**Pull-chain lamp socket, E27: product brief**

**Who needs it**
- Makers and repairers of table and pendant lamps in period styles. Their customers want to switch the lamp at the bulb, by feel, in the dark.

**What it is**
- A socket for one E27 bulb with its own switch, worked by a hanging chain. One pull lights the bulb, the next puts it out.

**Must fit**
- E27 bulbs to IEC 60061. With the bulb home, fingers must not reach its cap (27 mm long).
- M10 x 1 lamp tube, locked against turning. The cord comes through the tube.
- Cores of 0.5 to 1.5 mm²: live, neutral and earth.

**Targets**
- Length at most 80 mm; casing at most 40 mm across; chain outlet within 26 mm of the axis.
- Mass at most 80 g, so that light pendants hang well.
- Stroke at most 20 mm; hand force at most 20 N, pulled in any direction.
- At least 120 mm of chain outside.
- Survives a careless pull of 80 N on a hanging lamp.
- 10,000 switchings.
- Opens for wiring without tools; cores are clamped with an ordinary screwdriver.

**Electrical and environment**
- 250 V, bulbs of at least 200 W. Dry rooms.
- IEC 60238. Live parts at least 3 mm from touchable metal, or behind insulation. Switches the live side.
- Looks right beside old metal lamp fittings and stands the bulb's heat.

**Volume and cost**
- 500,000 a year.
- Works cost at most €2.00, assembled and tested.

**Maker**
- A general lighting-hardware works with moulding, turning, die-casting, presswork, wire forming, plating, painting and assembly lines. It buys from the usual suppliers of fasteners, ceramics, glass, board, chain and cable.

---

**What the bulb leaves me**

The bulb settles the lower end. Its contact lies 17 to 18.5 mm behind the screw shell's rim, and the insulating mouth must cover a 27 mm cap. I let the liner stand 3.2 mm out of the casing, so the centre contact is 27.2 mm inside it before it yields. With 1.7 mm it would be that deep only on its stop, and until then 1.3 mm of cap would show. Of the 80 mm allowed, about 53 mm remain for switch, wiring and neck.

Could the switch sit beside the bulb and shorten the socket? The screw shell is 27.3 mm across, and the switch's rooms for pulley and rotor are 14.3 mm deep. Even on edge that makes 41.6 mm before any wall, over the 40 mm limit. So everything goes in line: bulb, switch, wiring dome, neck. The result is 71.3 mm long and 35.6 mm across the cap.

I take 90 N as the careless pull, to have something over the brief's 80 N. I rate the socket at 250 W, over the 200 W asked; at 250 V that is 1 A.

**Turning a pull into a quarter turn**

The chain has to do the same thing every time, whatever the hand does after it. I wind it on a pulley with a pitch radius of 8 mm that swings 115° between fixed stops. The stroke is 8 × 2.007 = 16.1 mm. A pawl under the pulley drives a four-tooth ratchet. After 16° of lost motion, 99° remain for the 90° step.

A plain lever with an 8 mm arm would be simpler. Over the same swing its effective arm falls to 8 × cos 57.5° = 4.3 mm at the ends, so the final force nearly doubles. The pulley keeps its arm.

The return spring is 0.75 mm wire, 8.4 mm mean diameter, 6.1 turns. Its rate is 206,000 × 0.75⁴ / (64 × 8.4 × 6.1) = 19.9 N·mm/rad. Wound by 42° at rest, it pulls the chain with 1.8 N, and with 6.8 N at the end. I estimate 9 N at the hand for a straight pull, with friction inside. Pulled along the socket, the chain turns 90° over the guide: 9 × e^(0.25 × π/2) = 13 N. The beads' ripple may peak higher. With 0.8 mm wire, which takes 11 N for a straight pull, I put that peak at 21 N, over the limit; with 0.75 mm it is 21 × 9/11 = 17 N. A 6 mm pulley would bring it to about 23 N, so 8 mm stays.

The guide is a bell with a convex flare of 3.7 mm radius and a 3.6 mm throat for 3 mm beads. A bare slot edge would catch them.

At the end of the stroke a lug on the pulley meets the end of an arc slot in the upper block. The torque is 90 N × 8 mm = 0.72 N·m, or 94 N at the lug. Bending at its root is about 17 MPa, which glass-filled nylon carries: even moist it bears about 80 MPa.

**Breaking the live side twice**

A flat brass bridge turns with the ratchet and joins two phosphor bronze brushes, one from the live terminal, one to the centre contact. When it turns away, both brushes snap 1.6 mm off its edge. Less the bridge (0.3 mm) and the leaf (0.25 mm), that leaves 1.05 mm of air at each. One break with the same 2.1 mm in total would need a drop of 2.65 mm and about 1.7 times the leaf's movement. Two ramps lift the brushes again and drop them 0.4 mm onto the bridge. The brush tips also stand behind the ratchet's steps, so the pawl cannot drag it back past the quarter turn.

**Blocks that stand the heat**

Two phenolic blocks enclose the switch. Phenolic does not soften over a bulb as thermoplastics do. Ceramic would stand more heat, but I want walls of 1.2 mm and screws that cut their own thread. Compression moulding asks for every pocket to open along the axis, with draft on most walls. Pulley and ratchet need finer shapes and some toughness, so they are injection-moulded in flame-retardant nylon and polyester.

**A metal skin, lined and earthed**

The casing must look like old metal and live next to the bulb, so I choose metal over plated plastic, and accept the liners and earth that it needs. Its surface is about 7,000 mm². Die-cast zinc at 1 mm would weigh 46 g. Drawn brass, 0.4 mm in the shell and 0.5 mm in the cap, weighs about 25 g. The casting would take the socket from about 70 g to over 90 g.

Card sleeves line the shell, with staggered seams; a nylon liner fills the dome. A brass tag under the neck earths the cap, and four bare pips on the shell's rim press on the bare inside of the skirt.

**Closing it without screws**

Two screws per cap would mean a million a year, and a tool for the user. With €2.00 to spend I use the sheet that is already there. The cap's skirt has 20 inward lances; two catch in windows of slit tongues in the shell, 17 run into notches and take torque, and one lies in the chain slot. The lances are 0.5 mm deep, and a pinch moves the tongues 0.6 mm.

The chain leaves outside the casing, so it tips the shell and loads one catch most: I estimate 118 N at a pull of 90 N. End on, a lance 2.1 × 0.5 mm, like the others, would then see 112 MPa; folding is the danger. That is why the cap is thicker than the shell and the tongues are set out 0.2 mm onto the skirt. Even so, I estimate that such a catch would hold only 122 N in a poor fit. The two lances that catch are therefore 3 mm wide, in windows of 3.5 mm: 79 MPa, and 122 × 3/2.1 = 174 N.

These two are too wide for a notch of 2.6 mm, so at nominal sizes the cap goes on only two ways round. With 20 equal lances it could close with the earth terminal 3.0 mm above a live one; in the two ways left it keeps at least 3.8 mm.

Three notches, though, run into the tongues' slits and are 3.5 mm wide there. One notch off, only about 0.1 mm of slanting edge in other notches stops the cap, and tolerances can use that up. It would then hang on lances of 2.1 mm, with the earth terminal about 3.1 mm from the neutral one. So one opposite pair of narrow lances must go, and their two notches with them: any wrong way round, a lance then meets closed rim.

**Making and buying**

At 500,000 a year, dies pay. Shell, cap, screw shell and bell are drawn. Terminals, brushes, bridge, pawl, centre contact, tag and bracket come from progressive dies, with holes clear of bends and collars where a thread needs length. The neck is cold-headed with its hexagon, then pierced and tapped. Liners for the shell are die-cut and rolled. Chain, screws, rivets, washer and the 3 mm post are bought.

**Assembly from the switch outwards**

1. Rivet terminals, screw shell, brushes and centre contact to the lower block. Stake the bridge to the ratchet.
2. Flare the bell into its bracket, thread the chain and hook it into the pulley.
3. In the upturned upper block, set post and spring. Turn the pulley by the preload and push its lug into the arc, which holds it wound.
4. Add pawl and ratchet, close with the lower block and two screws, fit the binding screws and test.
5. Slide on liner and shell. Stake cap, cap liner, tag and neck together, add washer, earth screw and set screw, and snap the cap on after wiring.

**Check against the brief**

- Length 71.3 mm of 80, casing 35.6 mm of 40, chain outlet 23.3 mm from the axis of 26 allowed: met.
- Mass: about 70 g estimated; to be weighed.
- E27 thread, M10 x 1 with a set screw: met by size. Covered bulb cap: at nominal sizes 0.2 mm to spare when the bulb first touches the contact, and 1.7 mm on the contact's stop, so to be tested. Whether all bulb necks clear the liner's 29.3 mm bore that far out is to be tested too. Clamping of 0.5 to 1.5 mm² cores: to be tested.
- Stroke 16.1 mm of 20: met. Chain outside, over 135 mm where 120 is asked: met.
- Hand force: 13 N at the end of the stroke in the worst direction, and 17 N at the peak of the beads' ripple. That is under 20 N, but friction and ripple are guessed, so the force is to be measured. The spring's return, with 1.8 N left at rest, is to be tested.
- Pull of 80 N: the lug has ample strength; the catch holds an estimated 174 N against 118 N, but only 122 N if tolerances let the cap close one notch off. If it opens, live parts are bared. Latch, chain and its hook in the pulley are to be tested.
- 10,000 switchings: to be tested. The brushes press with only about 0.6 N when on, and about 0.1 N on plastic when off.
- Tool-free opening: the tongues clear the lances by 0.1 mm at nominal sizes, which tolerances can use up. A deeper pinch can move the catches about 1.2 mm before the tongues' rims meet the upper block; whether they spring back from it must be worked out. Finger force to be tested.
- 3 mm to touchable metal: 3.5 mm to the chain and 3.8 mm to the earth terminal at nominal sizes; about 3.1 mm to the latter if the cap closes one notch off. The chain's end rests 36° round from the neutral terminal, whose pad has 1.6 mm corners; at 33° and with 0.8 mm corners only 3.1 mm would be left. The plays of pulley, post and terminal add up to 0.13 + 0.05 + 0.2 = 0.4 mm, which leaves 3.1 mm to the chain. Moulding tolerances come on top, so to be tested.
- IEC 60238: missed at the earth screw, M3 x 4 where M3.5 x 5 is asked; the dome has no room for it. The length has 8.7 mm to spare; within it the dome must grow until the screw fits, with cap liner and earth tag laid out anew. The rest of the standard isn't shown yet: the card's insulation when damp and the earth path over the pips are to be tested. Chain and guide are touchable but not earthed; whether the standard allows that at these distances must be settled, or they must be earthed or better insulated.
- Live side switched: met. The gaps make a lamp switch, not an isolator.
- Heat at 200 W, and at my 250 W: to be tested, also for the rivets that clamp through phenolic and the plastic rotor.
- Look: to be judged on lacquered samples.
- Cost: not costed. Drawn sheet, the screwless latch and progressive dies serve it.

Two more points stay open. The switch stands on a card ledge about 0.6 mm wide: 90 N over 55 mm² is 1.6 MPa if spread evenly, but the chain pulls off the axis. The pressure on its side must be worked out, and the ledge widened if warm card would give way. The chain's bend behind the bell is only eased by the bell's flared tail; wear there is to be checked in the 10,000 switchings.

Not yet in the model:
- Release waits for the taller dome with its earth terminal, and for the pair of lances and notches that must go.

design.py (build123d, millimetres) builds the pieces and their assembly, and ends with product, the parts list, where each made piece names the folder of its shop programs. Part 1 of 2:

FILE: design.py
"""Pull-chain lamp socket, E27, 250 V 250 W."""
from math import acos, asin, cos, degrees, radians, sin, tan

from build123d import *


# Casing. Outlines are (radius, height, corner radius); the shell's start at its mouth, the cap's at its rim.
# Angles run round the socket's axis, from the bell.
SHEET, CAP_SHEET = 0.4, 0.5  # the cap is thicker, as two of its lances carry the chain's pull
MOUTH_R, WIDE_R, SKIRT_R = 16, 17.1, 17.8
SHELL_H, CAP_Z, CAP_H, CHAIN_Z = 50.9, 44.3, 16.8, 40.3
BEAD = [(MOUTH_R, 7, 0.8), (17.1, 9.3, 3.3), (MOUTH_R, 11.6, 0.8)]
STEP = [(MOUTH_R, 23.3, 3), (WIDE_R, 25.8, 3), (WIDE_R, SHELL_H)]
SKIRT = [(SKIRT_R, 0), (SKIRT_R, 6.8, 1.2)]
DOME = [(16.3, 8, 0.8), (14.7, 12.1, 7), (11.5, 15.2, 7), (7.6, CAP_H, 2.5)]
SLOT_W, SLOT_Z = 7.4, 33.6
LANCES, LANCE_FIRST, LANCE_ARC, CATCH_ARC, LANCE_Z, LANCE_H, LANCE_IN, LANCE_GAP = 20, 5, 7, 10, 1.7, 2, 0.5, 0.1
HOOD_AT, HOOD_W, HOOD_Z, HOOD_GAP, HOOD_OUT, HOOD_BALL = -44, 3.4, 9.7, 1.4, 0.9, 1.9
NECK_D, NECK_H, SET_D, SET_L, SET_Z, SET_AT = 13.6, 7, 2.5, 5, 3.7, 90
NECK_THREAD, NECK_PITCH = 10, 1  # for an M10 x 1 lamp tube, on whose thread the set screw bears
SPIGOT_D, CROWN_HOLE, HEX_R, HEX_H, ROLL_D, ROLL_H = 11.6, 11.7, 6.4, 0.45, 13.2, 0.6

# The shell's rim. Two opposite tongues catch a lance each, and let go when pinched under the skirt; the other lances
# run into open notches and take the torque. Four bare teeth press their pips on the bare skirt and earth the shell
CATCH_AT, CATCH_W, CATCH_PLAY, PINCH, SLIT_AT, SLIT_W, SLIT_Z, SLIT_END = 23, 3.5, 0.15, 0.6, 12.4, 1.1, 30.5, 2.2
NOTCH_W, NOTCH_Z, LEAD_W, LEAD_Z = 2.6, 46.2, 4.2, 49.3
PIPS, PIP_AT, PIP_Z, PIP_BALL, PIP_PRESS = 4, 45, 48.5, 1.6, 0.15
KEY_AT, KEY_W, KEY_H = 104, 3.2, 5.6  # the upper block's key in a slot of the shell takes the bulb's torque

# Earth terminal in the cap; its leg slants so that a driver reaches the screw through the cap's mouth
TAG_R, TAG_X, TAG_SLANT, TAG_EYE, TAG_EAR, TAG_PAD, TAG_COLLAR = 6.8, 7.1, 64, 4.8, 3.5, 6.2, 1
LUG_Y, LUG_W, LUG_H = 3.7, 3, 1.8
EARTH_D, EARTH_L, WASHER_D, WASHER_T = 3, 4, 6, 0.4

# Liners
LINER_R, LINER_OUT, PLY = 15.5, 3.2, 0.4
BODY_CARD, BODY_LINER_Z, LAP, GLUE = 1, 25.5, 3.5, 0.03  # the wound, stepped liner is three glued sleeves with staggered seams
RELIEF_W, RELIEF_Z = 6.8, 38  # room behind the tongues
SEAT_Z, SEAT_R, LINER_HOLE_R = 7.15, 13.7, 8.5
LINER_OUTSIDE = [(16, SEAT_Z, 0), (14.2, 11.8, 6.5), (11.2, 14.7, 6.5), (LINER_HOLE_R, 15.8, 0)]
LINER_INSIDE = [(LINER_HOLE_R, 14.9, 0), (10.7, 14, 5.7), (SEAT_R - 0.1, 11.2, 3), (SEAT_R, SEAT_Z, 0)]

# Chain and guide; they are not earthed, and stay over 3 from all live metal. The bell's outline starts at the bracket's face.
BALL_D, LINK_D, CHAIN_PITCH, OUTER_LINKS = 3, 0.7, 4.1, 35
CHAIN_DROP = [(23.4, 39.8, 16.3), (26.8, 38.7, 13.3), (29.5, 36, 7.5), (31.5, 31.5, 2.5)]
CHAIN_LAY = [(34.5, 27.5), (39.5, 19.5), (48.5, 16), (56.5, 20), (58, 28), (54, 35), (52, 40), (57, 46), (64.5, 48.5),
             (70.5, 45), (74, 38.5), (78, 34), (84.5, 36), (87.5, 43.5), (92.5, 50.5), (97, 55)]
BELL_TUBE_R, BELL_COLLAR_R, BELL_R, BELL_H, BELL_CURVE = 2.2, 2.8, 5.9, 5.7, 3.3
BELL = [(BELL_TUBE_R, BELL_H, BELL_CURVE), (BELL_R, BELL_H)]
BRACKET_T, BRACKET_X, BRACKET_W, BRACKET_H = 0.8, 17.2, 6.8, 9
BELL_TAIL = [(2.9, -1.7), (BELL_TUBE_R, -BRACKET_T - 0.1, 0.8)]
BRACKET_HOLE, BRACKET_BEND, BRACKET_LEG, EAR_L, EAR_W = 4.44, 1.45, 5.6, 1.4, 9
INNER_LINKS, KINK_X, CHANNEL = 8, 14.7, 3.8  # the chain's run from the pulley to the bell

# Blocks, with heights from the chain's plane
DRAFT, PIN_DRAFT, PLAY = 1, 0.6, 0.2
BLOCK_R, LOWER_H, UPPER_H, CHAMBER_R, SPRING_ROOM_R = 15.45, 12.8, 11.1, 10, 4.85
FLOOR, DECK, CEILING, ROOF = 1.2, -9.6, 4.7, 9.6
LIVE, NEUTRAL, RECESS_W = 60, 150, 8
RIVET_R, RIVET_D, RIVET_WALL, RIVET_HEAD, RIVET_HOLE, FOOT_W = 8.2, 2, 0.3, 3.2, 2.1, 4
LONG_R, LONG_AT, LONG_D, LONG_HEAD, LONG_HOLE, WELL_R = 9.7, 30, 2.5, 4, 2.6, 2.6
SCREW_R, SCREW_AT, SCREW_SEAT, SCREW_D, SCREW_L, SCREW_PILOT = 12.8, 115, 6.2, 2.2, 13, 1.95
POST_D, POST_L, POST_HOLE, POST_PLAY, BORE, HUB_R = 3, 20, 3.1, 0.6, 3.25, 3.3  # the end play takes the longest ISO 2338 pin

# Pulley and return spring
SWING, LOST_MOTION, PULLEY_AT = 115, 16, 201
PITCH_R, PULLEY_R, PULLEY_H, HUB_H, GROOVE_W, GROOVE_FLARE, RIB_T, RIB_FOOT = 8, 9.5, 5.7, 3.3, 3.2, 0.15, 0.9, 2.6
STOP_R, STOP_D, STOP_ARC, STOP_H, STOP_PLAY, PEG_R, PEG_D, PEG_H, PEG_HOLE = 7.7, 2.7, 30, 3.8, 0.25, 7.6, 1.5, 1.2, 1.7
WIRE, COIL_R, COIL_PITCH, COIL_Z, LOW_LEG, TOP_LEG, PRELOAD = 0.75, 4.2, 0.9, 3.45, 6.5, 5.5, 42

# Ratchet, pawl and contacts. The brushes drop by MAKE onto the bridge, and by BREAK off its edge
TEETH, RATCHET_R, RATCHET_Z, WEB, COLLAR_R, COLLAR_H = 4, 8.5, -5.8, 1.1, 2.5, 2.5
LAND, MAKE, BREAK, CREST_X, PAWL_TOOTH, PAWL_TOOTH_R = 1.9, 0.4, 1.6, 6.9, 0.8, 6.5
BRIDGE_T, WING_R, OVERHANG, RING_IN, RING_OUT = 0.3, 8.3, 0.3, 2.55, 3.6
STUD_R, STUD_D, STUD_HOLE, STUD_HEAD, STUD_H = 4.3, 1.4, 1.5, 2.1, 0.45
LEAF_BEND, BRUSH_T, BRUSH_TIP, BRUSH_ROOT, BRUSH_IN, BRUSH_OUT, BRUSH_BACK, BRUSH_AT = 0.9, 0.25, -3.7, 8, 5.2, 7.9, 11.8, 123
BAY_X, BAY_Y, BAY_R, NIB_D, NIB_H = 9.2, 3, 1.05, 2, 1
PAWL_T, PAWL_IN, PAWL_OUT, PAWL_ROOT, PAWL_DROP = 0.15, 3.4, 5.6, 6.2, 1.7

# Screw terminals to IEC 60238 for E27: M3.5 x 5 with a head of 7, for cores to 1.5 mm2
PLATE_T, PLATE_BEND, PLATE_X, PAD_W, COLLAR_L = 0.8, 0.65, 11.6, 7.6, 0.9
BINDING_Z, BINDING_D, BINDING_PITCH, BINDING_L, BINDING_HEAD = 5.5, 3.5, 0.6, 5, 7

# E27 screw shell to IEC 60061: round thread, centre contact 17 to 18.5 behind the rim.
# Before it yields, the contact is 27.2 inside the liner, which so covers an E27/27 cap
E27_MAJOR, E27_PITCH, E27_ROUND, E27_DEPTH = 26.65, 3.629, 1.025, 17
SCREW_SHELL_H, THREAD_WALL, WINDOW_R, WINDOW_W, WINDOW_D = 20.5, 0.33, 11.8, 11, 15
CONTACT_T, CONTACT_W, CONTACT_NOSE, CONTACT_ROOT, CONTACT_KNEE, CONTACT_TIP, CONTACT_TRAVEL = 0.2, 6, 2, 6.1, -2.2, -3.2, 1.5

INNER_LINER_R, BODY_LINER_R, MOUTH_LINER_H = LINER_R - PLY - GLUE, LINER_R + GLUE + BODY_CARD, LINER_OUT + BODY_LINER_Z + LAP
SKIRT_IN, CATCH_Z = SKIRT_R - CAP_SHEET, CAP_Z + LANCE_Z + LANCE_H + CATCH_PLAY
SLITS = (SLIT_AT, 180 - SLIT_AT, 180 + SLIT_AT)
RELIEFS = [(CATCH_AT, RELIEF_W, RELIEF_Z), (CATCH_AT + 180, RELIEF_W, RELIEF_Z), (KEY_AT, KEY_W + 2 * PLAY, CHAIN_Z - 2 * PLAY)]
STROKE = PITCH_R * radians(SWING)
BALL_ANGLE = 2 * degrees(asin(CHAIN_PITCH / 2 / PITCH_R))
LEAVE_AT = 360 - degrees(acos(PITCH_R / KINK_X))
RATCHET_AT = LIVE + BRUSH_AT - 90
PAWL_AT = RATCHET_AT + 180 - LOST_MOTION
SPRING_AT = PULLEY_AT + STOP_ARC - degrees(acos((COIL_R + WIRE / 2 + STOP_D / 2) / STOP_R))
COILS = 6 + (SPRING_AT - NEUTRAL) / 360
GRIP, LONG_GRIP = BRUSH_T + PLATE_T + FLOOR, PLATE_T + FLOOR + SHEET
LIVE_FOOT, NEUTRAL_FOOT, CONTACT_Z = DECK - PLATE_T, FLOOR - LOWER_H, DECK + BRUSH_T - GRIP
CONTACT_DROP = CONTACT_Z + LOWER_H + SCREW_SHELL_H - E27_DEPTH
HEEL, TOE = RIVET_R - FOOT_W / 2, RIVET_R + FOOT_W / 2 - PLAY

# Stampings: plans as (x, y, corner radius), side views as (x, z, bend radius)
BRUSH_PLAN = [(HEEL, -FOOT_W / 2, 1.5), (TOE, -FOOT_W / 2, 1), (TOE, FOOT_W / 2, 1.2), (BRUSH_BACK, 3.6, 1.5), (BRUSH_BACK, BRUSH_OUT, 2.2), (4, BRUSH_OUT, 5),
              (BRUSH_TIP, 7.2, 0.4), (BRUSH_TIP, 5.8, 0.4), (BAY_X, BRUSH_IN, BAY_R), (BAY_X, BAY_Y, BAY_R), (HEEL, BAY_Y, 0.5)]
PAWL_PLAN = [(0, PAWL_OUT, 0.2), (0, PAWL_IN, 0.2), (6.7, PAWL_IN, 0.3), (6.7, 2.7, 0.3), (-2.7, 2.7, 2), (-2.7, -2.7, 2),
             (9, -2.7, 1), (9, 2.5, 1), (7.3, PAWL_OUT, 0.5)]
CONTACT_HALF = [(TOE, CONTACT_W / 2, 2.2), (CONTACT_ROOT, CONTACT_W / 2, 1), (CONTACT_KNEE, CONTACT_NOSE / 2, 1), (CONTACT_TIP, CONTACT_NOSE / 2, 0.3)]
BRUSH_SIDE = [(BRUSH_TIP, RATCHET_Z - BREAK - DECK - BRUSH_T), (BRUSH_ROOT, 0, LEAF_BEND), (BRUSH_ROOT + 0.3, 0)]
PAWL_SIDE = [(0.05, -PAWL_DROP), (PAWL_ROOT, 0, LEAF_BEND), (PAWL_ROOT + 0.3, 0)]
CONTACT_SIDE = [(CONTACT_TIP, -CONTACT_DROP), (CONTACT_KNEE, -CONTACT_DROP, LEAF_BEND), (CONTACT_ROOT, 0, LEAF_BEND), (TOE, 0)]
TAG_SIDE = [(-TAG_X - TAG_EAR * cos(radians(TAG_SLANT)), -TAG_EAR * sin(radians(TAG_SLANT))), (-TAG_X, 0, PLATE_BEND),
            (TAG_X, 0, PLATE_BEND), (TAG_X + TAG_EYE * cos(radians(TAG_SLANT)), -TAG_EYE * sin(radians(TAG_SLANT)))]
LUG_SIDE = [(-LUG_Y, -LUG_H), (-LUG_Y, 0, PLATE_BEND), (LUG_Y, 0, PLATE_BEND), (LUG_Y, -LUG_H)]
BRACKET_SIDE = [(-BRACKET_LEG, -BRACKET_H / 2), (0, -BRACKET_H / 2, BRACKET_BEND), (0, BRACKET_H / 2, BRACKET_BEND), (-BRACKET_LEG, BRACKET_H / 2)]

LOW = (Align.CENTER, Align.CENTER, Align.MIN)
HIGH = (Align.CENTER, Align.CENTER, Align.MAX)


def polar(r, angle, z=0):
    return Vector(r * cos(radians(angle)), r * sin(radians(angle)), z)


def band(points, t):
    """Section of a sheet: a line through (x, y, corner radius), thickened by t to its left."""
    with BuildSketch() as section:
        with BuildLine():
            FilletPolyline([p[:2] for p in points], radius=[p[2] for p in points[1:-1]])
            offset(amount=t, side=Side.LEFT)
        make_face()
    return section.face()


def plan(points):
    """A closed outline through (x, y, corner radius)."""
    with BuildSketch() as outline:
        with BuildLine():
            FilletPolyline([p[:2] for p in points], radius=[p[2] for p in points], close=True)
        make_face()
    return outline.face()


def mirrored(half):
    """Half an outline, and its image across y = 0."""
    return [*half, *((x, -y, r) for x, y, r in reversed(half))]


def wall(outline, t):
    """A drawn wall, t thick inside its outline."""
    return revolve(Plane.XZ * band(outline, t), Axis.Z, mode=Mode.PRIVATE)


def strip(side_view, t, width):
    """A bent strip, centred on y = 0."""
    return extrude(Plane.XZ * band(side_view, t), width / 2, both=True, mode=Mode.PRIVATE)


def chain_slot():
    with BuildPart() as slot:
        with BuildSketch(Plane.YZ):
            with Locations((0, SHELL_H)):
                SlotOverall(2 * (SHELL_H - SLOT_Z), SLOT_W, rotation=90)
        extrude(amount=SKIRT_R)
    return slot.part


def rim_cuts():
    """Openings in the shell's rim: the angle from the first tongue, and half the outline as (height, width from the middle)."""
    top, pitch = SHELL_H + 1, 360 / LANCES
    notch = [(NOTCH_Z, NOTCH_W / 2), (LEAD_Z, NOTCH_W / 2), (SHELL_H, LEAD_W / 2), (top, LEAD_W / 2)]
    catch = [(z, CATCH_W / 2) for z in (NOTCH_Z, CATCH_Z)]
    slit = [(z, SLIT_W / 2) for z in (SLIT_Z, top)]
    key = [(z, (KEY_W + PLAY) / 2) for z in (CHAIN_Z - PLAY, top)]
    return [*((k * pitch, notch if k % (LANCES // 2) else catch) for k in range(LANCES - 1)), *((angle, slit) for angle in SLITS), (KEY_AT - CATCH_AT, key)]


def tongue_head(r):
    """One face of a tongue, set out so that its catch lies on the skirt and loads the lance end on; above the catch it leads in"""
    with BuildPart() as head:
        with BuildSketch(Plane.XZ.rotated((0, 0, -SLIT_AT))):
            Polygon((r, CAP_Z), (r + SKIRT_IN - WIDE_R, CATCH_Z), (r, SHELL_H), align=None)
        revolve(axis=Axis.Z, revolution_arc=2 * SLIT_AT)
    return head.part


def make_shell(formed=True):
    """Its first tongue is on +x, between the chain slot and a slit. The rim's openings are sheared along x or y, whichever is nearer."""
    pip_r = SKIRT_IN + PIP_PRESS - PIP_BALL
    with BuildPart() as pip:
        with Locations((pip_r, 0, PIP_Z)):
            Sphere(PIP_BALL)
        Cylinder(WIDE_R - SHEET / 2, SHELL_H, align=LOW, mode=Mode.SUBTRACT)
    with BuildPart() as shell:
        add(wall([(MOUTH_R, 0), *(BEAD if formed else []), *STEP], SHEET))
        if formed:
            with PolarLocations(0, 2):
                add(tongue_head(WIDE_R))
                add(tongue_head(WIDE_R - SHEET), mode=Mode.SUBTRACT)
        add(chain_slot(), rotation=(0, 0, -CATCH_AT), mode=Mode.SUBTRACT)
        for angle, half in rim_cuts():
            with BuildSketch(Plane(polar(WIDE_R - SHEET / 2, angle), x_dir=(0, 0, 1), z_dir=polar(1, angle))):
                add(plan(mirrored([(z, y, 0) for z, y in half])))
            extrude(amount=1, dir=polar(1, 90 * round(angle / 90)), both=True, mode=Mode.SUBTRACT)
        with Locations(*(polar(WIDE_R - SHEET / 2, angle, SLIT_Z) for angle in SLITS)):
            Cylinder(SLIT_END / 2, 2, rotation=(0, 90, 0), mode=Mode.SUBTRACT)
        if formed:
            with PolarLocations(0, PIPS, PIP_AT):
                add(pip.part)
                with Locations((pip_r, 0, PIP_Z)):
                    Sphere(PIP_BALL - SHEET, mode=Mode.SUBTRACT)
    return shell.part


def on_dome():
    """The middle of the hood's cut edge, with z pointing out of the dome."""
    foot, flank = Vector(DOME[0][:2]), Vector(DOME[1][:2]) - Vector(DOME[0][:2])
    r, z, _ = foot + flank * ((HOOD_Z - foot.Y) / flank.Y)
    return Plane((r, 0, z), z_dir=(flank.Y, 0, -flank.X)).location


def hexagon(play=0, angle=0):
    """The neck's key against the bulb's torque, with its corners taken off."""
    with BuildSketch() as key:
        RegularPolygon((SPIGOT_D + play) / 2, 6, major_radius=False, rotation=angle)
        Circle(HEX_R + play / 2, mode=Mode.INTERSECT)
    return key.face()


def crown_hole():
    return hexagon(CROWN_HOLE - SPIGOT_D, SET_AT - HOOD_AT)


def drawn_cap(skirt):
    with BuildPart() as cap:
        add(wall([*skirt, *DOME, (0, CAP_H)], CAP_SHEET))
        extrude(crown_hole(), CAP_H + 1, dir=(0, 0, 1), mode=Mode.SUBTRACT)
        with Locations((DOME[0][0], 0, HOOD_Z)):
            Box(3, HOOD_W, HOOD_GAP, align=HIGH, mode=Mode.SUBTRACT)
    return cap.part


def lanced(arc):
    """The window that a lance is pressed from, and the lance, at the first one's place."""
    inside, tip = SKIRT_IN, LANCE_Z + LANCE_H
    start = Plane.XZ.rotated((0, 0, LANCE_FIRST - HOOD_AT - arc / 2))
    with BuildPart() as window:
        with BuildSketch(start):
            Polygon((inside - 1, LANCE_Z), (SKIRT_R + 1, LANCE_Z), (SKIRT_R + 1, tip + LANCE_GAP), (inside - 1, tip + LANCE_GAP), align=None)
        revolve(axis=Axis.Z, revolution_arc=arc)
    with BuildPart() as lance:
        with BuildSketch(start):
            Polygon((inside, LANCE_Z), (SKIRT_R, LANCE_Z), (SKIRT_R - LANCE_IN, tip), (inside - LANCE_IN, tip), align=None)
        revolve(axis=Axis.Z, revolution_arc=arc)
    return window.part, lance.part


def make_cap():
    """The two lances that catch are wider than the rest, and than the shell's notches, save three that run into slits."""
    hood_centre = on_dome() * Pos(Z=HOOD_OUT - HOOD_BALL)
    with BuildPart() as hood:
        with Locations(hood_centre):
            Sphere(HOOD_BALL)
        split(bisect_by=Plane(on_dome()).offset(-0.7 * CAP_SHEET))
        split(bisect_by=Plane.XY.offset(HOOD_Z))
    with BuildPart() as cap:
        add(drawn_cap(SKIRT))
        for arc, catches in ((LANCE_ARC, False), (CATCH_ARC, True)):
            window, lance = lanced(arc)
            with Locations(*(Rot(Z=360 * k / LANCES) for k in range(LANCES) if (k % (LANCES // 2) == 1) == catches)):
                add(window, mode=Mode.SUBTRACT)
                add(lance)
        add(hood.part)
        with Locations(hood_centre):
            Sphere(HOOD_BALL - CAP_SHEET, mode=Mode.SUBTRACT)
    return cap.part


def make_neck(rolled=True):
    """Its hexagon lies in the crown, and its bare spigot is rolled over the earth tag."""
    grip = CAP_SHEET + PLATE_T
    stock = ROLL_H * (ROLL_D ** 2 - NECK_THREAD ** 2) / (SPIGOT_D ** 2 - NECK_THREAD ** 2)
    with BuildPart() as neck:
        Cylinder(NECK_D / 2, NECK_H, align=LOW)
        fillet(neck.edges().filter_by(GeomType.CIRCLE), 0.3)
        extrude(hexagon(0.02), HEX_H, dir=(0, 0, -1))
        Cylinder(SPIGOT_D / 2, grip + (0 if rolled else stock), align=HIGH)
        if rolled:
            with Locations((0, 0, -grip)):
                Cylinder(ROLL_D / 2, ROLL_H, align=HIGH)
        Hole(NECK_THREAD / 2)
        with Locations(Pos(Z=SET_Z) * Rot(Y=90)):
            Cylinder(SET_D / 2, NECK_D, align=LOW, mode=Mode.SUBTRACT)
    return neck.part


def tag_eye():
    """The earth screw's seat, with z pointing at the dome."""
    return Pos(X=TAG_X) * Rot(Y=TAG_SLANT) * Pos(X=TAG_EYE)

def make_earth_tag():
    """Two lugs keep the core under the washer. The pad and the ear opposite keep the cap liner in."""
    with BuildPart() as tag:
        add(strip(TAG_SIDE, PLATE_T, FOOT_W))
        Cylinder(TAG_R, PLATE_T, align=LOW)
        Hole(CROWN_HOLE / 2)
        with Locations(tag_eye()):
            add(strip(LUG_SIDE, PLATE_T, LUG_W), rotation=(0, 0, 90))
            Cylinder(TAG_PAD / 2, PLATE_T, align=LOW)
            Cylinder((EARTH_D + PLATE_T) / 2, PLATE_T + TAG_COLLAR, align=LOW)
            Hole(EARTH_D / 2, EARTH_L)
    return tag.part


def sleeve(radius, t, height):
    """Rolled card, with its seam on -x."""
    with BuildPart() as tube:
        Cylinder(radius, height, align=LOW)
        Hole(radius - t)
    return tube.part


def make_mouth_liner():
    return sleeve(LINER_R, PLY, MOUTH_LINER_H)


def make_inner_liner():
    """The mouth liner's second ply: each covers the other's seam."""
    return sleeve(INNER_LINER_R, PLY, MOUTH_LINER_H)


def make_body_liner():
    """It is glued round the mouth liner's end, and stands on the shell's step."""
    with BuildPart() as liner:
        add(sleeve(BODY_LINER_R, BODY_CARD, SHELL_H - BODY_LINER_Z))
        with Locations((0, 0, -BODY_LINER_Z)):
            add(chain_slot(), mode=Mode.SUBTRACT)
        for angle, width, floor in RELIEFS:
            with Locations(Rot(Z=angle) * Pos(LINER_R, 0, floor - BODY_LINER_Z)):
                Box(4, width, SHELL_H, align=LOW, mode=Mode.SUBTRACT)
    return liner.part

def make_cap_liner():
    """Its flat rim holds the upper block down. The slot clears the earth screw."""
    with BuildPart() as liner:
        with BuildSketch(Plane.XZ):
            add(plan(LINER_OUTSIDE + LINER_INSIDE))
        revolve(axis=Axis.Z)
        with BuildSketch(Plane.XY.offset(CAP_H)):
            with Locations((SEAT_R / 2, 0)):
                SlotOverall(SEAT_R - 0.6, FOOT_W + 2 * PLAY)
        extrude(amount=SEAT_Z - CAP_H, taper=-DRAFT, mode=Mode.SUBTRACT)
    return liner.part


def make_bell():
    """The beads slide round one convex flare. Its tube is upset into a collar in front of the bracket, and flared behind it."""
    with BuildPart() as bell:
        add(wall(BELL_TAIL + BELL, SHEET))
        with BuildSketch(Plane.XZ):
            add(plan([(BELL_TUBE_R - 0.1, 0, 0), (BELL_COLLAR_R, 0, 0), (BELL_COLLAR_R, SHEET, 0.3), (BELL_TUBE_R - 0.1, 2 * SHEET, 0)]))
        revolve(axis=Axis.Z)
    return bell.part


def make_guide_bracket():
    with BuildPart() as bracket:
        add(strip(BRACKET_SIDE, BRACKET_T, EAR_W))
        with BuildSketch():
            Rectangle(2 * BRACKET_LEG, BRACKET_W)
            with Locations((EAR_L / 2 - BRACKET_LEG, 0)):
                RectangleRounded(EAR_L, EAR_W, 0.3)
        extrude(amount=BRACKET_H, both=True, mode=Mode.INTERSECT)
        with Locations(Rot(Y=90)):
            Hole(BRACKET_HOLE / 2)
    return bracket.part


def string(track, along, count):
    """Ball centres on a track, one pitch apart, from so far along it."""
    centres = [track.position_at(along, PositionMode.LENGTH)]
    for _ in range(count):
        for _ in range(4):
            along += CHAIN_PITCH - (track.position_at(along, PositionMode.LENGTH) - centres[-1]).length
        centres.append(track.position_at(along, PositionMode.LENGTH))
    return centres


def inner_balls(wind=0):
    """From the pulley's rib into the bell, with the pulley turned so far."""
    first = PULLEY_AT - BALL_ANGLE / 2
    with BuildLine() as track:
        CenterArc((0, 0), PITCH_R, first, LEAVE_AT - first)
        Polyline(polar(PITCH_R, LEAVE_AT), (KINK_X, 0), (KINK_X + 2 * STROKE, 0))
    return string(track.wire(), PITCH_R * radians(wind), INNER_LINKS)


def outer_balls(throat):
    lay = [Vector(x, y, BALL_D / 2) for x, y in CHAIN_LAY]
    with BuildLine() as track:
        floor = Spline(lay)
        Spline(throat, *CHAIN_DROP, lay[0], tangents=[(1, 0, 0), floor % 0])
    return string(track.wire(), 0, OUTER_LINKS)


def link_bends(wind):
    """How far each inner link has turned against the one before it."""
    now, rest = inner_balls(wind), inner_balls()
    turns = [wind, *((rest[k + 1] - rest[k]).get_signed_angle(now[k + 1] - now[k], Vector(0, 0, 1)) for k in range(INNER_LINKS))]
    return [round(b - a, 2) for a, b in zip(turns, turns[1:])]


def make_chain_ball():
    """The balls are hollow and the links are headed wires that swivel in them; both are drawn solid"""
    with BuildPart() as ball:
        Sphere(BALL_D / 2)
    return ball.part


def make_chain_link():
    with BuildPart() as link:
        Cylinder(LINK_D / 2, CHAIN_PITCH - BALL_D / 2)
        with Locations((0, 0, CHAIN_PITCH / 2), (0, 0, -CHAIN_PITCH / 2)):
            Sphere(BALL_D / 2, mode=Mode.SUBTRACT)
    return link.part


def guide_seat(side):
    """Half of the chain's channel and of the T-slot for the bracket; side is -1 below the parting, 1 above."""
    start, end = polar(PITCH_R, LEAVE_AT), Vector(KINK_X, 0)
    with BuildPart() as seat:
        with BuildSketch():
            SlotCenterPoint((start + end) / 2, end, CHANNEL)
        extrude(amount=side * CHANNEL / 2)
        with BuildSketch(Plane.XY.offset(side * (BRACKET_H + PLAY) / 2)):
            with Locations((BRACKET_X - BRACKET_LEG + EAR_L / 2, 0)):
                Rectangle(EAR_L + PLAY, EAR_W + PLAY)
            with Locations((BRACKET_X - BRACKET_LEG / 2 + PLAY, 0)):
                Rectangle(BRACKET_LEG, BRACKET_W + PLAY)
        extrude(amount=-side * (BRACKET_H + PLAY) / 2, taper=-DRAFT)
    return seat.part


def lower_outside():
    """Its shoulder stands on the mouth liner."""
    with BuildPart() as block:
        with BuildSketch():
            Circle(BLOCK_R)
        extrude(amount=BODY_LINER_Z + LAP - CHAIN_Z, taper=DRAFT)
        with BuildSketch():
            Circle(INNER_LINER_R - PLY)
        extrude(amount=-LOWER_H, taper=DRAFT)
    return block.part


def make_lower_block():
    slot_w = FOOT_W + 2 * PLAY
    pocket = offset(plan([*BRUSH_PLAN[:5], (HUB_R, BRUSH_OUT, 1)]), PLAY)
    with BuildPart() as block:
        add(lower_outside())
        with BuildSketch(Plane.XY.offset(DECK)):
            Circle(CHAMBER_R - PLAY)
        extrude(amount=-DECK, taper=-DRAFT, mode=Mode.SUBTRACT)
        # Pockets that keep the brushes and terminals from turning, and wells that keep the neutral away from the brushes
        with BuildSketch(Plane.XY.offset(DECK)):
            with PolarLocations(0, 2, LIVE):
                add(pocket)
        extrude(amount=-DECK, taper=-DRAFT, mode=Mode.SUBTRACT)
        for angle, floor in ((LIVE, LIVE_FOOT), (NEUTRAL, NEUTRAL_FOOT)):
            with BuildSketch(Plane.XY.offset(floor)):
                with PolarLocations((HEEL + PLATE_X) / 2, 1, angle):
                    RectangleRounded(PLATE_X - HEEL + 2 * PLAY, slot_w, 0.4)
            extrude(amount=-floor, taper=-DRAFT, mode=Mode.SUBTRACT)
        with BuildSketch(Plane.XY.offset(NEUTRAL_FOOT)):
            with Locations(Rot(Z=NEUTRAL)):
                add(neutral_arm(PLAY))
        extrude(amount=-NEUTRAL_FOOT, taper=-DRAFT, mode=Mode.SUBTRACT)
        for turn, floor in ((0, NEUTRAL_FOOT), (180, NEUTRAL_FOOT + PLATE_T)):
            with BuildSketch(Plane.XY.offset(floor)):
                with PolarLocations(LONG_R, 1, NEUTRAL + LONG_AT + turn):
                    Circle(WELL_R)
            extrude(amount=-floor, taper=-DRAFT, mode=Mode.SUBTRACT)
        # A nib in each brush's bay holds it against the ratchet's drag, on the side where its pocket is open
        with BuildSketch(Plane.XY.offset(DECK)):
            with PolarLocations(0, 2, LIVE), Locations((BAY_X - BAY_R, (BAY_Y + BRUSH_IN) / 2)):
                Circle(NIB_D / 2)
        extrude(amount=NIB_H, taper=DRAFT)
        with BuildSketch(Plane.XY.offset(DECK)):
            Circle(HUB_R)
        extrude(amount=RATCHET_Z - DECK - COLLAR_H - 0.15, taper=DRAFT)
        add(guide_seat(-1), mode=Mode.SUBTRACT)
        # Underside: a stop that keeps the bulb's tip over 2 from the neutral, a groove for the centre contact, a well for the live rivet
        with BuildSketch(Plane.XY.offset(-LOWER_H)):
            with PolarLocations(-CONTACT_TIP, 1, LIVE):
                RectangleRounded(CONTACT_NOSE, CONTACT_W, 0.4)
        extrude(amount=CONTACT_Z - CONTACT_DROP + CONTACT_T + CONTACT_TRAVEL + LOWER_H, taper=DRAFT)
        with BuildSketch(Plane.XY.offset(CONTACT_Z + CONTACT_T)):
            with PolarLocations((TOE + HUB_R) / 2 - PLAY, 1, LIVE + 180):
                RectangleRounded(TOE - HUB_R + 4 * PLAY, CONTACT_W + PLAY, 1)
        extrude(amount=-FLOOR - 1, taper=-DRAFT, mode=Mode.SUBTRACT)
        with Locations(polar(RIVET_R, LIVE, LIVE_FOOT - FLOOR)):
            Cylinder(slot_w / 2, LOWER_H, align=HIGH, mode=Mode.SUBTRACT)
        with BuildSketch(Plane.XY.offset(-LOWER_H)):
            with PolarLocations(RIVET_R, 2, LIVE):
                Circle(RIVET_HOLE / 2)
            with PolarLocations(LONG_R, 2, NEUTRAL + LONG_AT):
                Circle(LONG_HOLE / 2)
        extrude(amount=LOWER_H + DECK, mode=Mode.SUBTRACT)
        with BuildSketch():
            with PolarLocations(SCREW_R, 2, SCREW_AT):
                Circle(SCREW_PILOT / 2)
        extrude(amount=SCREW_SEAT - SCREW_L - 0.7, taper=PIN_DRAFT, mode=Mode.SUBTRACT)
        Hole(POST_HOLE / 2, POST_L - ROOF + POST_PLAY)
    return block.part


def upper_outside():
    with BuildPart() as block:
        Cone(BLOCK_R, BLOCK_R - UPPER_H * tan(radians(DRAFT)), UPPER_H, align=LOW)
        with BuildSketch():
            with PolarLocations(WIDE_R - KEY_W / 2, 1, KEY_AT):
                Rectangle(KEY_W, KEY_W)
        extrude(amount=KEY_H, taper=PIN_DRAFT)
        with BuildSketch():
            with Locations(Rot(Z=LIVE), Rot(Z=NEUTRAL)), Locations((PLATE_X - PLATE_T + 4, 0)):
                RectangleRounded(8, RECESS_W, 0.3)
        extrude(amount=UPPER_H, taper=-DRAFT, mode=Mode.SUBTRACT)
        with BuildSketch(Plane.XY.offset(SCREW_SEAT)):
            with PolarLocations(SCREW_R + 2, 2, SCREW_AT):
                SlotCenterToCenter(4, 4.4)
        extrude(amount=UPPER_H - SCREW_SEAT, taper=-DRAFT, mode=Mode.SUBTRACT)
    return block.part


def make_upper_block():
    stop_play = degrees(STOP_PLAY / STOP_R)
    boss_z = PULLEY_H / 2 + HUB_H + 0.1
    with BuildPart() as block:
        add(upper_outside())
        with BuildSketch():
            Circle(CHAMBER_R)
        extrude(amount=CEILING, taper=DRAFT, mode=Mode.SUBTRACT)
        # Room for the spring, and a slot for its upper leg
        with BuildSketch(Plane.XY.offset(CEILING)):
            Circle(SPRING_ROOM_R)
            with Locations(Rot(Z=NEUTRAL) * Pos(COIL_R - 0.1, -TOP_LEG / 2)):
                Rectangle(WIRE + 0.4, TOP_LEG + 0.6)
        extrude(amount=ROOF - CEILING, taper=DRAFT, mode=Mode.SUBTRACT)
        with BuildSketch(Plane.XY.offset(ROOF)):
            Circle(HUB_R)
        extrude(amount=boss_z - ROOF, taper=DRAFT)
        # The ends of this arc stop the pulley
        with BuildSketch(Plane.XY.offset(CEILING)):
            with BuildLine(mode=Mode.PRIVATE) as arc:
                CenterArc((0, 0), STOP_R, PULLEY_AT + stop_play, SWING + STOP_ARC - 2 * stop_play)
            SlotArc(arc.edge(), STOP_D + 2 * STOP_PLAY)
        extrude(amount=PULLEY_H / 2 + STOP_H + 0.3 - CEILING, mode=Mode.SUBTRACT)
        # Room for the terminals' collars and screws
        with BuildSketch():
            with Locations(Rot(Z=LIVE), Rot(Z=NEUTRAL)), Locations((PLATE_X, 0)):
                Rectangle(2 * (BINDING_L + 0.5), BINDING_D + PLATE_T + 0.6)
        extrude(amount=BINDING_Z + (BINDING_D + PLATE_T) / 2 + PLAY, taper=DRAFT, mode=Mode.SUBTRACT)
        add(guide_seat(1), mode=Mode.SUBTRACT)
        with BuildSketch(Plane.XY.offset(SCREW_SEAT)):
            with PolarLocations(SCREW_R, 2, SCREW_AT):
                Circle(SCREW_D / 2 + 0.1)
        extrude(amount=-SCREW_SEAT, taper=-PIN_DRAFT, mode=Mode.SUBTRACT)
        with BuildSketch(Plane.XY.offset(ROOF)):
            Circle(POST_HOLE / 2)
        extrude(amount=boss_z - ROOF, taper=-PIN_DRAFT, mode=Mode.SUBTRACT)
    return block.part


def make_pulley():
    """The chain's last ball hooks behind the split rib on +x. The stop lug above it also takes the spring's leg."""
    top, root, side = PULLEY_H / 2, PITCH_R - BALL_D / 2 - 0.1, GROOVE_W / 2
    with BuildPart() as pulley:
        with BuildSketch(Plane.XZ):
            add(plan([(0, -top, 0), (HUB_R - 0.3, -top, 0), (HUB_R - 0.2, top - WEB, 0.5), (root - 1.4, top - WEB, 0.5), (root - 1.3, -top, 0),
                      (PULLEY_R, -top, 0), (PULLEY_R, -side - GROOVE_FLARE, 0), (root, -side, 0.8), (root, side, 0.8), (PULLEY_R, side + GROOVE_FLARE, 0),
                      (PULLEY_R, top, 0), (HUB_R, top, 0.5), (HUB_R - 0.1, top + HUB_H, 0), (0, top + HUB_H, 0)]))
        revolve(axis=Axis.Z)
        with BuildSketch(Plane.YZ.offset(root - 0.5)):
            slit, foot = LINK_D / 2 + 0.15, side + 0.3
            Polygon((-RIB_T / 2, slit), (RIB_T / 2, slit), (RIB_FOOT / 2, foot), (-RIB_FOOT / 2, foot), align=None)
            mirror(about=Plane.XZ)
        extrude(amount=PULLEY_R - root + 0.3)
        with BuildSketch(Plane.XY.offset(top)):
            with BuildLine(mode=Mode.PRIVATE) as arc:
                CenterArc((0, 0), STOP_R, 0, STOP_ARC)
            SlotArc(arc.edge(), STOP_D)
        extrude(amount=STOP_H, taper=PIN_DRAFT)
        fillet(pulley.edges(Select.LAST).group_by(Axis.Z)[0], 0.4)
        with Locations(polar(PEG_R, PAWL_AT - PULLEY_AT, -top)):
            Cylinder(PEG_D / 2, PEG_H, align=HIGH)
        Hole(BORE / 2)
    return pulley.part


def make_return_spring():
    with BuildPart() as spring:
        with BuildLine() as path:
            coil = Helix(COIL_PITCH, COILS * COIL_PITCH, COIL_R, lefthand=True)
            leg = Line(coil @ 0 - (coil % 0) * LOW_LEG, coil @ 0)
            Line(coil @ 1, coil @ 1 + (coil % 1) * TOP_LEG)
        with BuildSketch(Plane(leg @ 0, z_dir=leg % 0)):
            Circle(WIRE / 2)
        sweep(path=path.wire())
    return spring.part


def wings(radius, lead, trail):
    """Two opposite quarters of a disc, cut back at their leading and trailing edges."""
    with BuildSketch() as pair:
        with PolarLocations(0, 2), Locations((lead, trail)):
            Rectangle(radius, radius, align=Align.MIN)
        Circle(radius, mode=Mode.INTERSECT)
        Circle(RING_OUT)
    return pair.face()


def make_bridge():
    """Flat. Its trailing edges overhang the ratchet's pits, so that the brushes snap off the metal into air."""
    with BuildPart() as bridge:
        extrude(wings(WING_R, PLAY / 2, 0), BRIDGE_T, dir=(0, 0, 1))
        Hole(RING_IN)
        with PolarLocations(STUD_R, 2, 45):
            Hole(STUD_HOLE / 2)
    return bridge.part


def tooth(height, crest, radius):
    """A quarter of a disc below z = 0: a land, a ramp and a flat crest along x, and a steep face on y = 0."""
    side = [(0, 0, 0), (LAND, 0, LEAF_BEND), (crest, -height, LEAF_BEND), (radius + 1, -height, 0), (radius + 1, WEB / 2, 0), (0, WEB / 2, 0)]
    with BuildPart() as quarter:
        extrude(Plane.XZ * plan(side), radius + 1, dir=(0, 1, 0))
        Cylinder(radius, 4 * height, mode=Mode.INTERSECT)
    return quarter.part


def make_ratchet(staked=True):
    """Below, two pads carry the bridge on staked studs, and two ramps lift the brushes back onto it. The pawl works the four teeth above."""
    lower = tooth(BREAK + MAKE, CREST_X, RATCHET_R)
    upper = mirror(tooth(PAWL_TOOTH, PAWL_TOOTH_R - 0.5, PAWL_TOOTH_R), Plane.XY.offset(WEB / 2), mode=Mode.PRIVATE)
    with BuildPart() as ratchet:
        Cylinder(RATCHET_R, WEB, align=LOW)
        extrude(wings(RATCHET_R, 0, OVERHANG), BREAK - BRIDGE_T, dir=(0, 0, -1))
        with PolarLocations(0, 2, 90):
            add(lower)
        with PolarLocations(0, TEETH):
            add(upper)
        Cylinder(COLLAR_R, COLLAR_H, align=HIGH)
        Cylinder(PAWL_IN - 0.6, WEB + PAWL_DROP - 0.05, align=LOW)
        with PolarLocations(STUD_R, 2, 45):
            Cylinder(STUD_D / 2, BREAK + (0 if staked else STUD_H * (STUD_HEAD / STUD_D) ** 2), align=HIGH)
            if staked:
                with Locations((0, 0, -BREAK)):
                    Cylinder(STUD_HEAD / 2, STUD_H, align=HIGH)
        Hole(BORE / 2)
    return ratchet.part


def leaf_spring(outline, side_view, t, inner):
    """A flat foot with one leaf bent out of it, beyond y = inner."""
    with BuildPart() as spring:
        extrude(plan(outline), t, dir=(0, 0, 1))
        with Locations((side_view[-1][0], inner)):
            Box(BLOCK_R, BLOCK_R, 1, align=(Align.MAX, Align.MIN, Align.CENTER), mode=Mode.SUBTRACT)
        with Locations((0, inner + BLOCK_R / 2)):
            add(strip(side_view, t, BLOCK_R))
        extrude(plan(outline), BLOCK_R, both=True, mode=Mode.INTERSECT)
    return spring.part


def make_pawl():
    with BuildPart() as pawl:
        add(leaf_spring(PAWL_PLAN, PAWL_SIDE, PAWL_T, PAWL_IN - 0.35))
        Hole(BORE / 2)
        with Locations((PEG_R, 0)):
            Hole(PEG_HOLE / 2)
    return pawl.part


def make_brush():
    """A long tapered leaf with a round bay at its root."""
    with BuildPart() as brush:
        add(leaf_spring(BRUSH_PLAN, BRUSH_SIDE, BRUSH_T, BRUSH_IN - 1))
        with Locations((RIVET_R, 0)):
            Hole(RIVET_HOLE / 2)
    return brush.part


def terminal_side(foot_z):
    return [(HEEL, 0), (PLATE_X, 0, PLATE_T + PLATE_BEND), (PLATE_X, BINDING_Z - foot_z)]

def terminal(foot_z):
    eye = BINDING_Z - foot_z
    with BuildPart() as plate:
        add(strip(terminal_side(foot_z), PLATE_T, FOOT_W))
        with BuildSketch(Plane.YZ.offset(PLATE_X)):
            with Locations((0, eye)):
                RectangleRounded(PAD_W, PAD_W, 1.6)  # round corners keep the neutral's pad away from the chain's end
        extrude(amount=-PLATE_T)
        with Locations(Pos(PLATE_X, 0, eye) * Rot(Y=90)):
            Cylinder((BINDING_D + PLATE_T) / 2, PLATE_T + COLLAR_L, align=HIGH)
            Hole(BINDING_D / 2, BINDING_L)
    return plate.part


def make_live_terminal():
    with BuildPart() as plate:
        add(terminal(LIVE_FOOT))
        with Locations((RIVET_R, 0)):
            Hole(RIVET_HOLE / 2)
    return plate.part


def neutral_arm(play=0):
    """It runs sideways from the neutral's foot to a rivet of the screw shell."""
    eye = polar(LONG_R, LONG_AT)
    with BuildSketch() as arm:
        Polygon((HEEL + 0.5 - play, 0), (TOE - 0.5 + play, 0), (TOE - 0.5 + play, eye.Y), (HEEL + 0.5 - play, eye.Y), align=None)
        with Locations(eye):
            Circle(WELL_R - 2 * PLAY + play)
    return arm.face()


def make_neutral_terminal():
    with BuildPart() as plate:
        add(terminal(NEUTRAL_FOOT))
        extrude(neutral_arm(), PLATE_T, dir=(0, 0, 1))
        with Locations(polar(LONG_R, LONG_AT)):
            Hole(LONG_HOLE / 2)
    return plate.part


def make_centre_contact():
    """Tapered, so that it bends evenly."""
    with BuildPart() as contact:
        add(strip(CONTACT_SIDE, CONTACT_T, CONTACT_W + 1))
        extrude(plan(mirrored(CONTACT_HALF)), BLOCK_R, both=True, mode=Mode.INTERSECT)
        with Locations((RIVET_R, 0)):
            Hole(RIVET_HOLE / 2)
    return contact.part


def e27_plug(grown, length):
    """The E27 thread as a solid from z = 0, grown all over by so much."""
    flank = asin(E27_PITCH / 4 / E27_ROUND)
    crest, turns = E27_MAJOR / 2 - E27_ROUND, [flank * k / 5 for k in range(-5, 5)]
    root = crest + 2 * E27_ROUND * cos(flank)
    form = [(crest + (E27_ROUND + grown) * cos(a), (E27_ROUND + grown) * sin(a)) for a in turns]
    form += [(root - (E27_ROUND - grown) * cos(a), E27_PITCH / 2 + (E27_ROUND - grown) * sin(a)) for a in turns]
    section = Face(Wire(Edge.make_spline([polar(r, 360 * z / E27_PITCH) for r, z in form], periodic=True)))
    return Solid.extrude_linear_with_rotation(section, (0, 0, 0), (0, 0, length), 360 * length / E27_PITCH)

def floor_window():
    with BuildSketch() as window:
        Circle(WINDOW_R)
        Rectangle(WINDOW_W, 2 * WINDOW_R, mode=Mode.INTERSECT)
        Circle(WINDOW_D / 2)
        fillet(window.vertices(), 1)
    return window.face()


def make_screw_shell():
    with BuildPart() as shell:
        add(e27_plug(THREAD_WALL, SCREW_SHELL_H))
        add(e27_plug(0, SCREW_SHELL_H - SHEET), mode=Mode.SUBTRACT)
        with BuildSketch(Plane.XY.offset(SCREW_SHELL_H)):
            add(floor_window())
            with PolarLocations(LONG_R, 2, LONG_AT):
                Circle(LONG_HOLE / 2)
        extrude(amount=-SHEET, mode=Mode.SUBTRACT)
    return shell.part


def make_screw(d, length, head_d, head_h):
    """Pan head with a cross recess."""
    with BuildPart() as screw:
        Cylinder(head_d / 2, head_h, align=LOW)
        fillet(screw.edges().sort_by(Axis.Z)[-1], 0.55 * head_h)
        Cylinder(d / 2, length, align=HIGH)
        chamfer(screw.edges().sort_by(Axis.Z)[0], d / 10)
        with Locations((0, 0, head_h)), PolarLocations(0, 2, angular_range=180):
            Box(head_d / 2, d / 5, head_h / 2, align=HIGH, mode=Mode.SUBTRACT)
    return screw.part


def make_rivet(d, head_d, grip):
    """Tubular rivet DIN 7340, as rolled over."""
    with BuildPart() as rivet:
        Cylinder(d / 2, grip, align=HIGH)
        with Locations((0, 0, RIVET_WALL / 2), (0, 0, -grip - RIVET_WALL / 2)):
            Cylinder(head_d / 2, RIVET_WALL)
        Hole(d / 2 - RIVET_WALL)
    return rivet.part


def make_lock_washer():
    """Serrated washer, drawn plain"""
    with BuildPart() as washer:
        Cylinder(WASHER_D / 2, WASHER_T, align=LOW)
        Hole(EARTH_D / 2 + 0.1)
    return washer.part


def make_post():
    with BuildPart() as post:
        Cylinder(POST_D / 2, POST_L, align=LOW)
        chamfer(post.edges().filter_by(GeomType.CIRCLE), 0.3)
    return post.part


if __name__ == "__main__":
    casing = Pos(Z=SKIRT_R) * Rot(X=-90)
    shell, cap, body = casing * Rot(Z=CATCH_AT), casing * Pos(Z=CAP_Z), casing * Pos(Z=CHAIN_Z)
    neck = cap * Pos(Z=CAP_H) * Rot(Z=SET_AT)
    tag = cap * Pos(Z=CAP_H - CAP_SHEET - PLATE_T)
    earth = tag * tag_eye() * Rot(X=180)
    live, neutral, switched = (body * Rot(Z=angle) for angle in (LIVE, NEUTRAL, LIVE + 180))
    coil = body * Rot(Z=SPRING_AT) * Pos(Z=COIL_Z)
    binding = Pos(PLATE_X, 0, BINDING_Z) * Rot(Y=90)
    rotor = body * Rot(Z=RATCHET_AT) * Pos(Z=RATCHET_Z)
    brush, ball, link = make_brush(), make_chain_ball(), make_chain_link()
    rivet, long_rivet = make_rivet(RIVET_D, RIVET_HEAD, GRIP), make_rivet(LONG_D, LONG_HEAD, LONG_GRIP)
    binding_screw, body_screw = make_screw(BINDING_D, BINDING_L, BINDING_HEAD, 2.1), make_screw(SCREW_D, SCREW_L, 4.2, 1.8)
    *centres, throat = [(body * Pos(centre)).position for centre in inner_balls()]
    centres += outer_balls(throat)
    assembly = Compound(children=[
        shell * make_shell(),  # Shell-1
        casing * Pos(Z=-LINER_OUT) * Rot(Z=-90) * make_mouth_liner(),  # Mouth liner-1
        casing * Pos(Z=-LINER_OUT) * Rot(Z=90) * make_inner_liner(),  # Inner liner-1
        casing * Pos(Z=BODY_LINER_Z) * make_body_liner(),  # Body liner-1
        cap * Rot(Z=HOOD_AT) * make_cap(),  # Cap-1
        cap * make_cap_liner(),  # Cap liner-1
        neck * make_neck(),  # Neck-1
        neck * Pos(NECK_THREAD / 2 + SET_L, 0, SET_Z) * Rot(Y=90) * make_screw(SET_D, SET_L, 5, 2.1),  # Set screw-1
        tag * make_earth_tag(),  # Earth tag-1
        earth * make_lock_washer(),  # Lock washer-1
        earth * Pos(Z=WASHER_T) * make_screw(EARTH_D, EARTH_L, 5.6, 2.4),  # Earth screw-1
        body * make_lower_block(),  # Lower block-1
        body * make_upper_block(),  # Upper block-1
        *[body * Pos(polar(SCREW_R, SCREW_AT + turn, SCREW_SEAT)) * body_screw for turn in (0, 180)],  # Body screw
        body * Pos(Z=ROOF - POST_L - 0.05) * make_post(),  # Post-1
        body * Rot(Z=PULLEY_AT) * make_pulley(),  # Pulley-1
        coil * make_return_spring(),  # Return spring-1
        body * Rot(Z=PAWL_AT) * Pos(Z=-PULLEY_H / 2 - PAWL_T) * make_pawl(),  # Pawl-1
        rotor * make_ratchet(),  # Ratchet-1
        rotor * Pos(Z=-BREAK) * make_bridge(),  # Bridge-1
        *[side * Pos(Z=DECK) * brush for side in (live, switched)],  # Brush
        live * Pos(Z=LIVE_FOOT) * make_live_terminal(),  # Live terminal-1
        neutral * Pos(Z=NEUTRAL_FOOT) * make_neutral_terminal(),  # Neutral terminal-1
        live * binding * binding_screw,  # Live screw-1
        neutral * binding * binding_screw,  # Neutral screw-1
        switched * Pos(Z=CONTACT_Z) * make_centre_contact(),  # Centre contact-1
        neutral * Pos(Z=-LOWER_H - SCREW_SHELL_H) * make_screw_shell(),  # Screw shell-1
        *[neutral * Pos(polar(LONG_R, LONG_AT + turn, NEUTRAL_FOOT + PLATE_T)) * long_rivet for turn in (0, 180)],  # Long rivet
        *[side * Pos(RIVET_R, 0, DECK + BRUSH_T) * rivet for side in (live, switched)],  # Rivet
        body * Pos(X=BRACKET_X) * make_guide_bracket(),  # Guide bracket-1
        body * Pos(X=BRACKET_X) * Rot(Y=90) * make_bell(),  # Bell-1
        *[Pos(centre) * ball for centre in centres],  # Chain ball
        *[Plane((a + b) / 2, z_dir=b - a).location * link for a, b in zip(centres, centres[1:])],  # Chain link
    ])

    def made(name, material, finish, **words):
        return {name: {"folder": name.lower().replace(" ", "_"), "material": material, "finish": finish, **words}}

    def at(place, *point):
        return list((place * Pos(*point)).position)

    def pose(wind, index):
        return {"move": {"pull": wind, "index": index, **dict(zip(links, link_bends(wind)))}, "seconds": 0.125, "steady": True}

    axis, antique = [0, 1, 0], "#b5a273 brass"
    above, below, beside = {"from": axis, "travel": 40}, {"from": [0, -1, 0], "travel": 60}, {"from": [1, 0, 0], "travel": 10}
    eyelet = {"material": "brass C260", "finish": "brass", "set": True}
    binder = {"bought": f"binding-head screw M{BINDING_D}x{BINDING_L}", "material": "brass C260", "grams": 0.9,
              "threads": [{"male": True, "d": BINDING_D, "pitch": BINDING_PITCH, "from": [0, 0, 0], "to": [0, 0, -BINDING_L]}]}
    bead_chain = {"bought": "bead chain 3 mm", "material": "brass C260", "finish": "bronze"}
    chain = ["Chain ball-1", *(name for k in range(1, len(centres)) for name in (f"Chain link-{k}", f"Chain ball-{k + 1}"))]
    links = [f"link {k + 1}" for k in range(INNER_LINKS)]
    # Two pulls, off and on again. The pawl drives after its lost motion; on the way back the brushes hold the ratchet.
    step, winds = 360 / TEETH, [SWING * k / 12 for k in range(13)]
    pull = [(wind, max(0, wind - LOST_MOTION)) for wind in winds[1:]] + [(wind, max(step, wind - LOST_MOTION)) for wind in winds[-2::-1]]
    product = {
        "name": "Pull-chain lamp socket E27",
        "yearly": 500000,
        "pieces": {
            **made("Shell", "brass C260", antique),
            **made("Cap", "brass C260", antique),
            **made("Neck", "brass C260", antique, set=True),
            **made("Earth tag", "brass C260", "brass"),
            **made("Mouth liner", "card", "#c98d5a card"),
            **made("Inner liner", "card", "#c98d5a card"),
            **made("Body liner", "card", "#c98d5a card"),
            **made("Cap liner", "PA6-GF30 V0", "#5a3a22 plastic"),
            **made("Lower block", "bakelite", "black plastic"),
            **made("Upper block", "bakelite", "black plastic"),
            **made("Pulley", "PA6-GF30 V0", "white plastic"),
            **made("Ratchet", "PBT-GF30 V0", "dark grey plastic", set=True),
            **made("Return spring", "spring steel", "steel"),
            **made("Pawl", "spring steel", "blackened steel", flexible=True),
            **made("Bridge", "brass C260", "brass"),
            **made("Brush", "phosphor bronze", "bronze", flexible=True),
            **made("Centre contact", "phosphor bronze", "bronze", flexible=True),
            **made("Live terminal", "brass C260", "brass"),
            **made("Neutral terminal", "brass C260", "brass"),
            **made("Screw shell", "brass C260", "nickel"),
            **made("Guide bracket", "brass C260", "nickel"),
            **made("Bell", "brass C260", "nickel", set=True),
            "Set screw": {"bought": f"ISO7045 M{SET_D}x{SET_L}", "finish": "brass"},
            "Live screw": {**binder, "finish": "brass"},
            "Neutral screw": {**binder, "finish": "nickel"},
            "Earth screw": {"bought": f"ISO7045 M{EARTH_D}x{EARTH_L}", "material": "brass C260", "finish": "brass"},
            "Lock washer": {"bought": f"serrated lock washer DIN 6798 A M{EARTH_D}", "material": "phosphor bronze", "finish": "bronze", "grams": 0.06},
            "Body screw": {"bought": f"TAPPING {SCREW_D}x{SCREW_L}"},
            "Rivet": {"bought": f"tubular rivet DIN 7340 A {RIVET_D} x {RIVET_WALL} x 4", **eyelet, "grams": 0.07},
            "Long rivet": {"bought": f"tubular rivet DIN 7340 A {LONG_D} x {RIVET_WALL} x 4.5", **eyelet, "grams": 0.1},
            "Post": {"bought": f"ISO2338 {POST_D}x{POST_L}"},
            "Chain ball": {**bead_chain, "grams": 0.05},
            "Chain link": {**bead_chain, "grams": 0.004},
        },
        "bodies": {"frame": ["Lower block-1"], "pulley": ["Pulley-1", "Pawl-1"], "ratchet": ["Ratchet-1", "Bridge-1"], "chain end": chain[:1],
                   **{name: chain[2 * k + 1:2 * k + 3] for k, name in enumerate(links[:-1])}, links[-1]: chain[2 * INNER_LINKS - 1:]},
        "joins": [["Neck-1", "Cap-1", "stake"], ["Neck-1", "Earth tag-1", "stake"], ["Bell-1", "Guide bracket-1", "stake"], ["Ratchet-1", "Bridge-1", "stake"],
                  ["Cap-1", "Shell-1", "snap"], ["Body liner-1", "Mouth liner-1", "glue"], ["Mouth liner-1", "Inner liner-1", "glue"]],
        "limbs": [{"name": name, "of": "Shell-1", "box": [[side * WIDE_R - 1, -RELIEF_W / 2, root], [side * WIDE_R + 1, RELIEF_W / 2, SHELL_H + 1]],
                   "at": at(shell, side * (WIDE_R - SHEET), 0, root), "axis": list(-side * shell.y_axis.direction), "range": [0, round(degrees(PINCH / (CATCH_Z - root)), 1)]}
                  for name, side, root in (("near tongue", 1, SLOT_Z), ("far tongue", -1, SLIT_Z))],
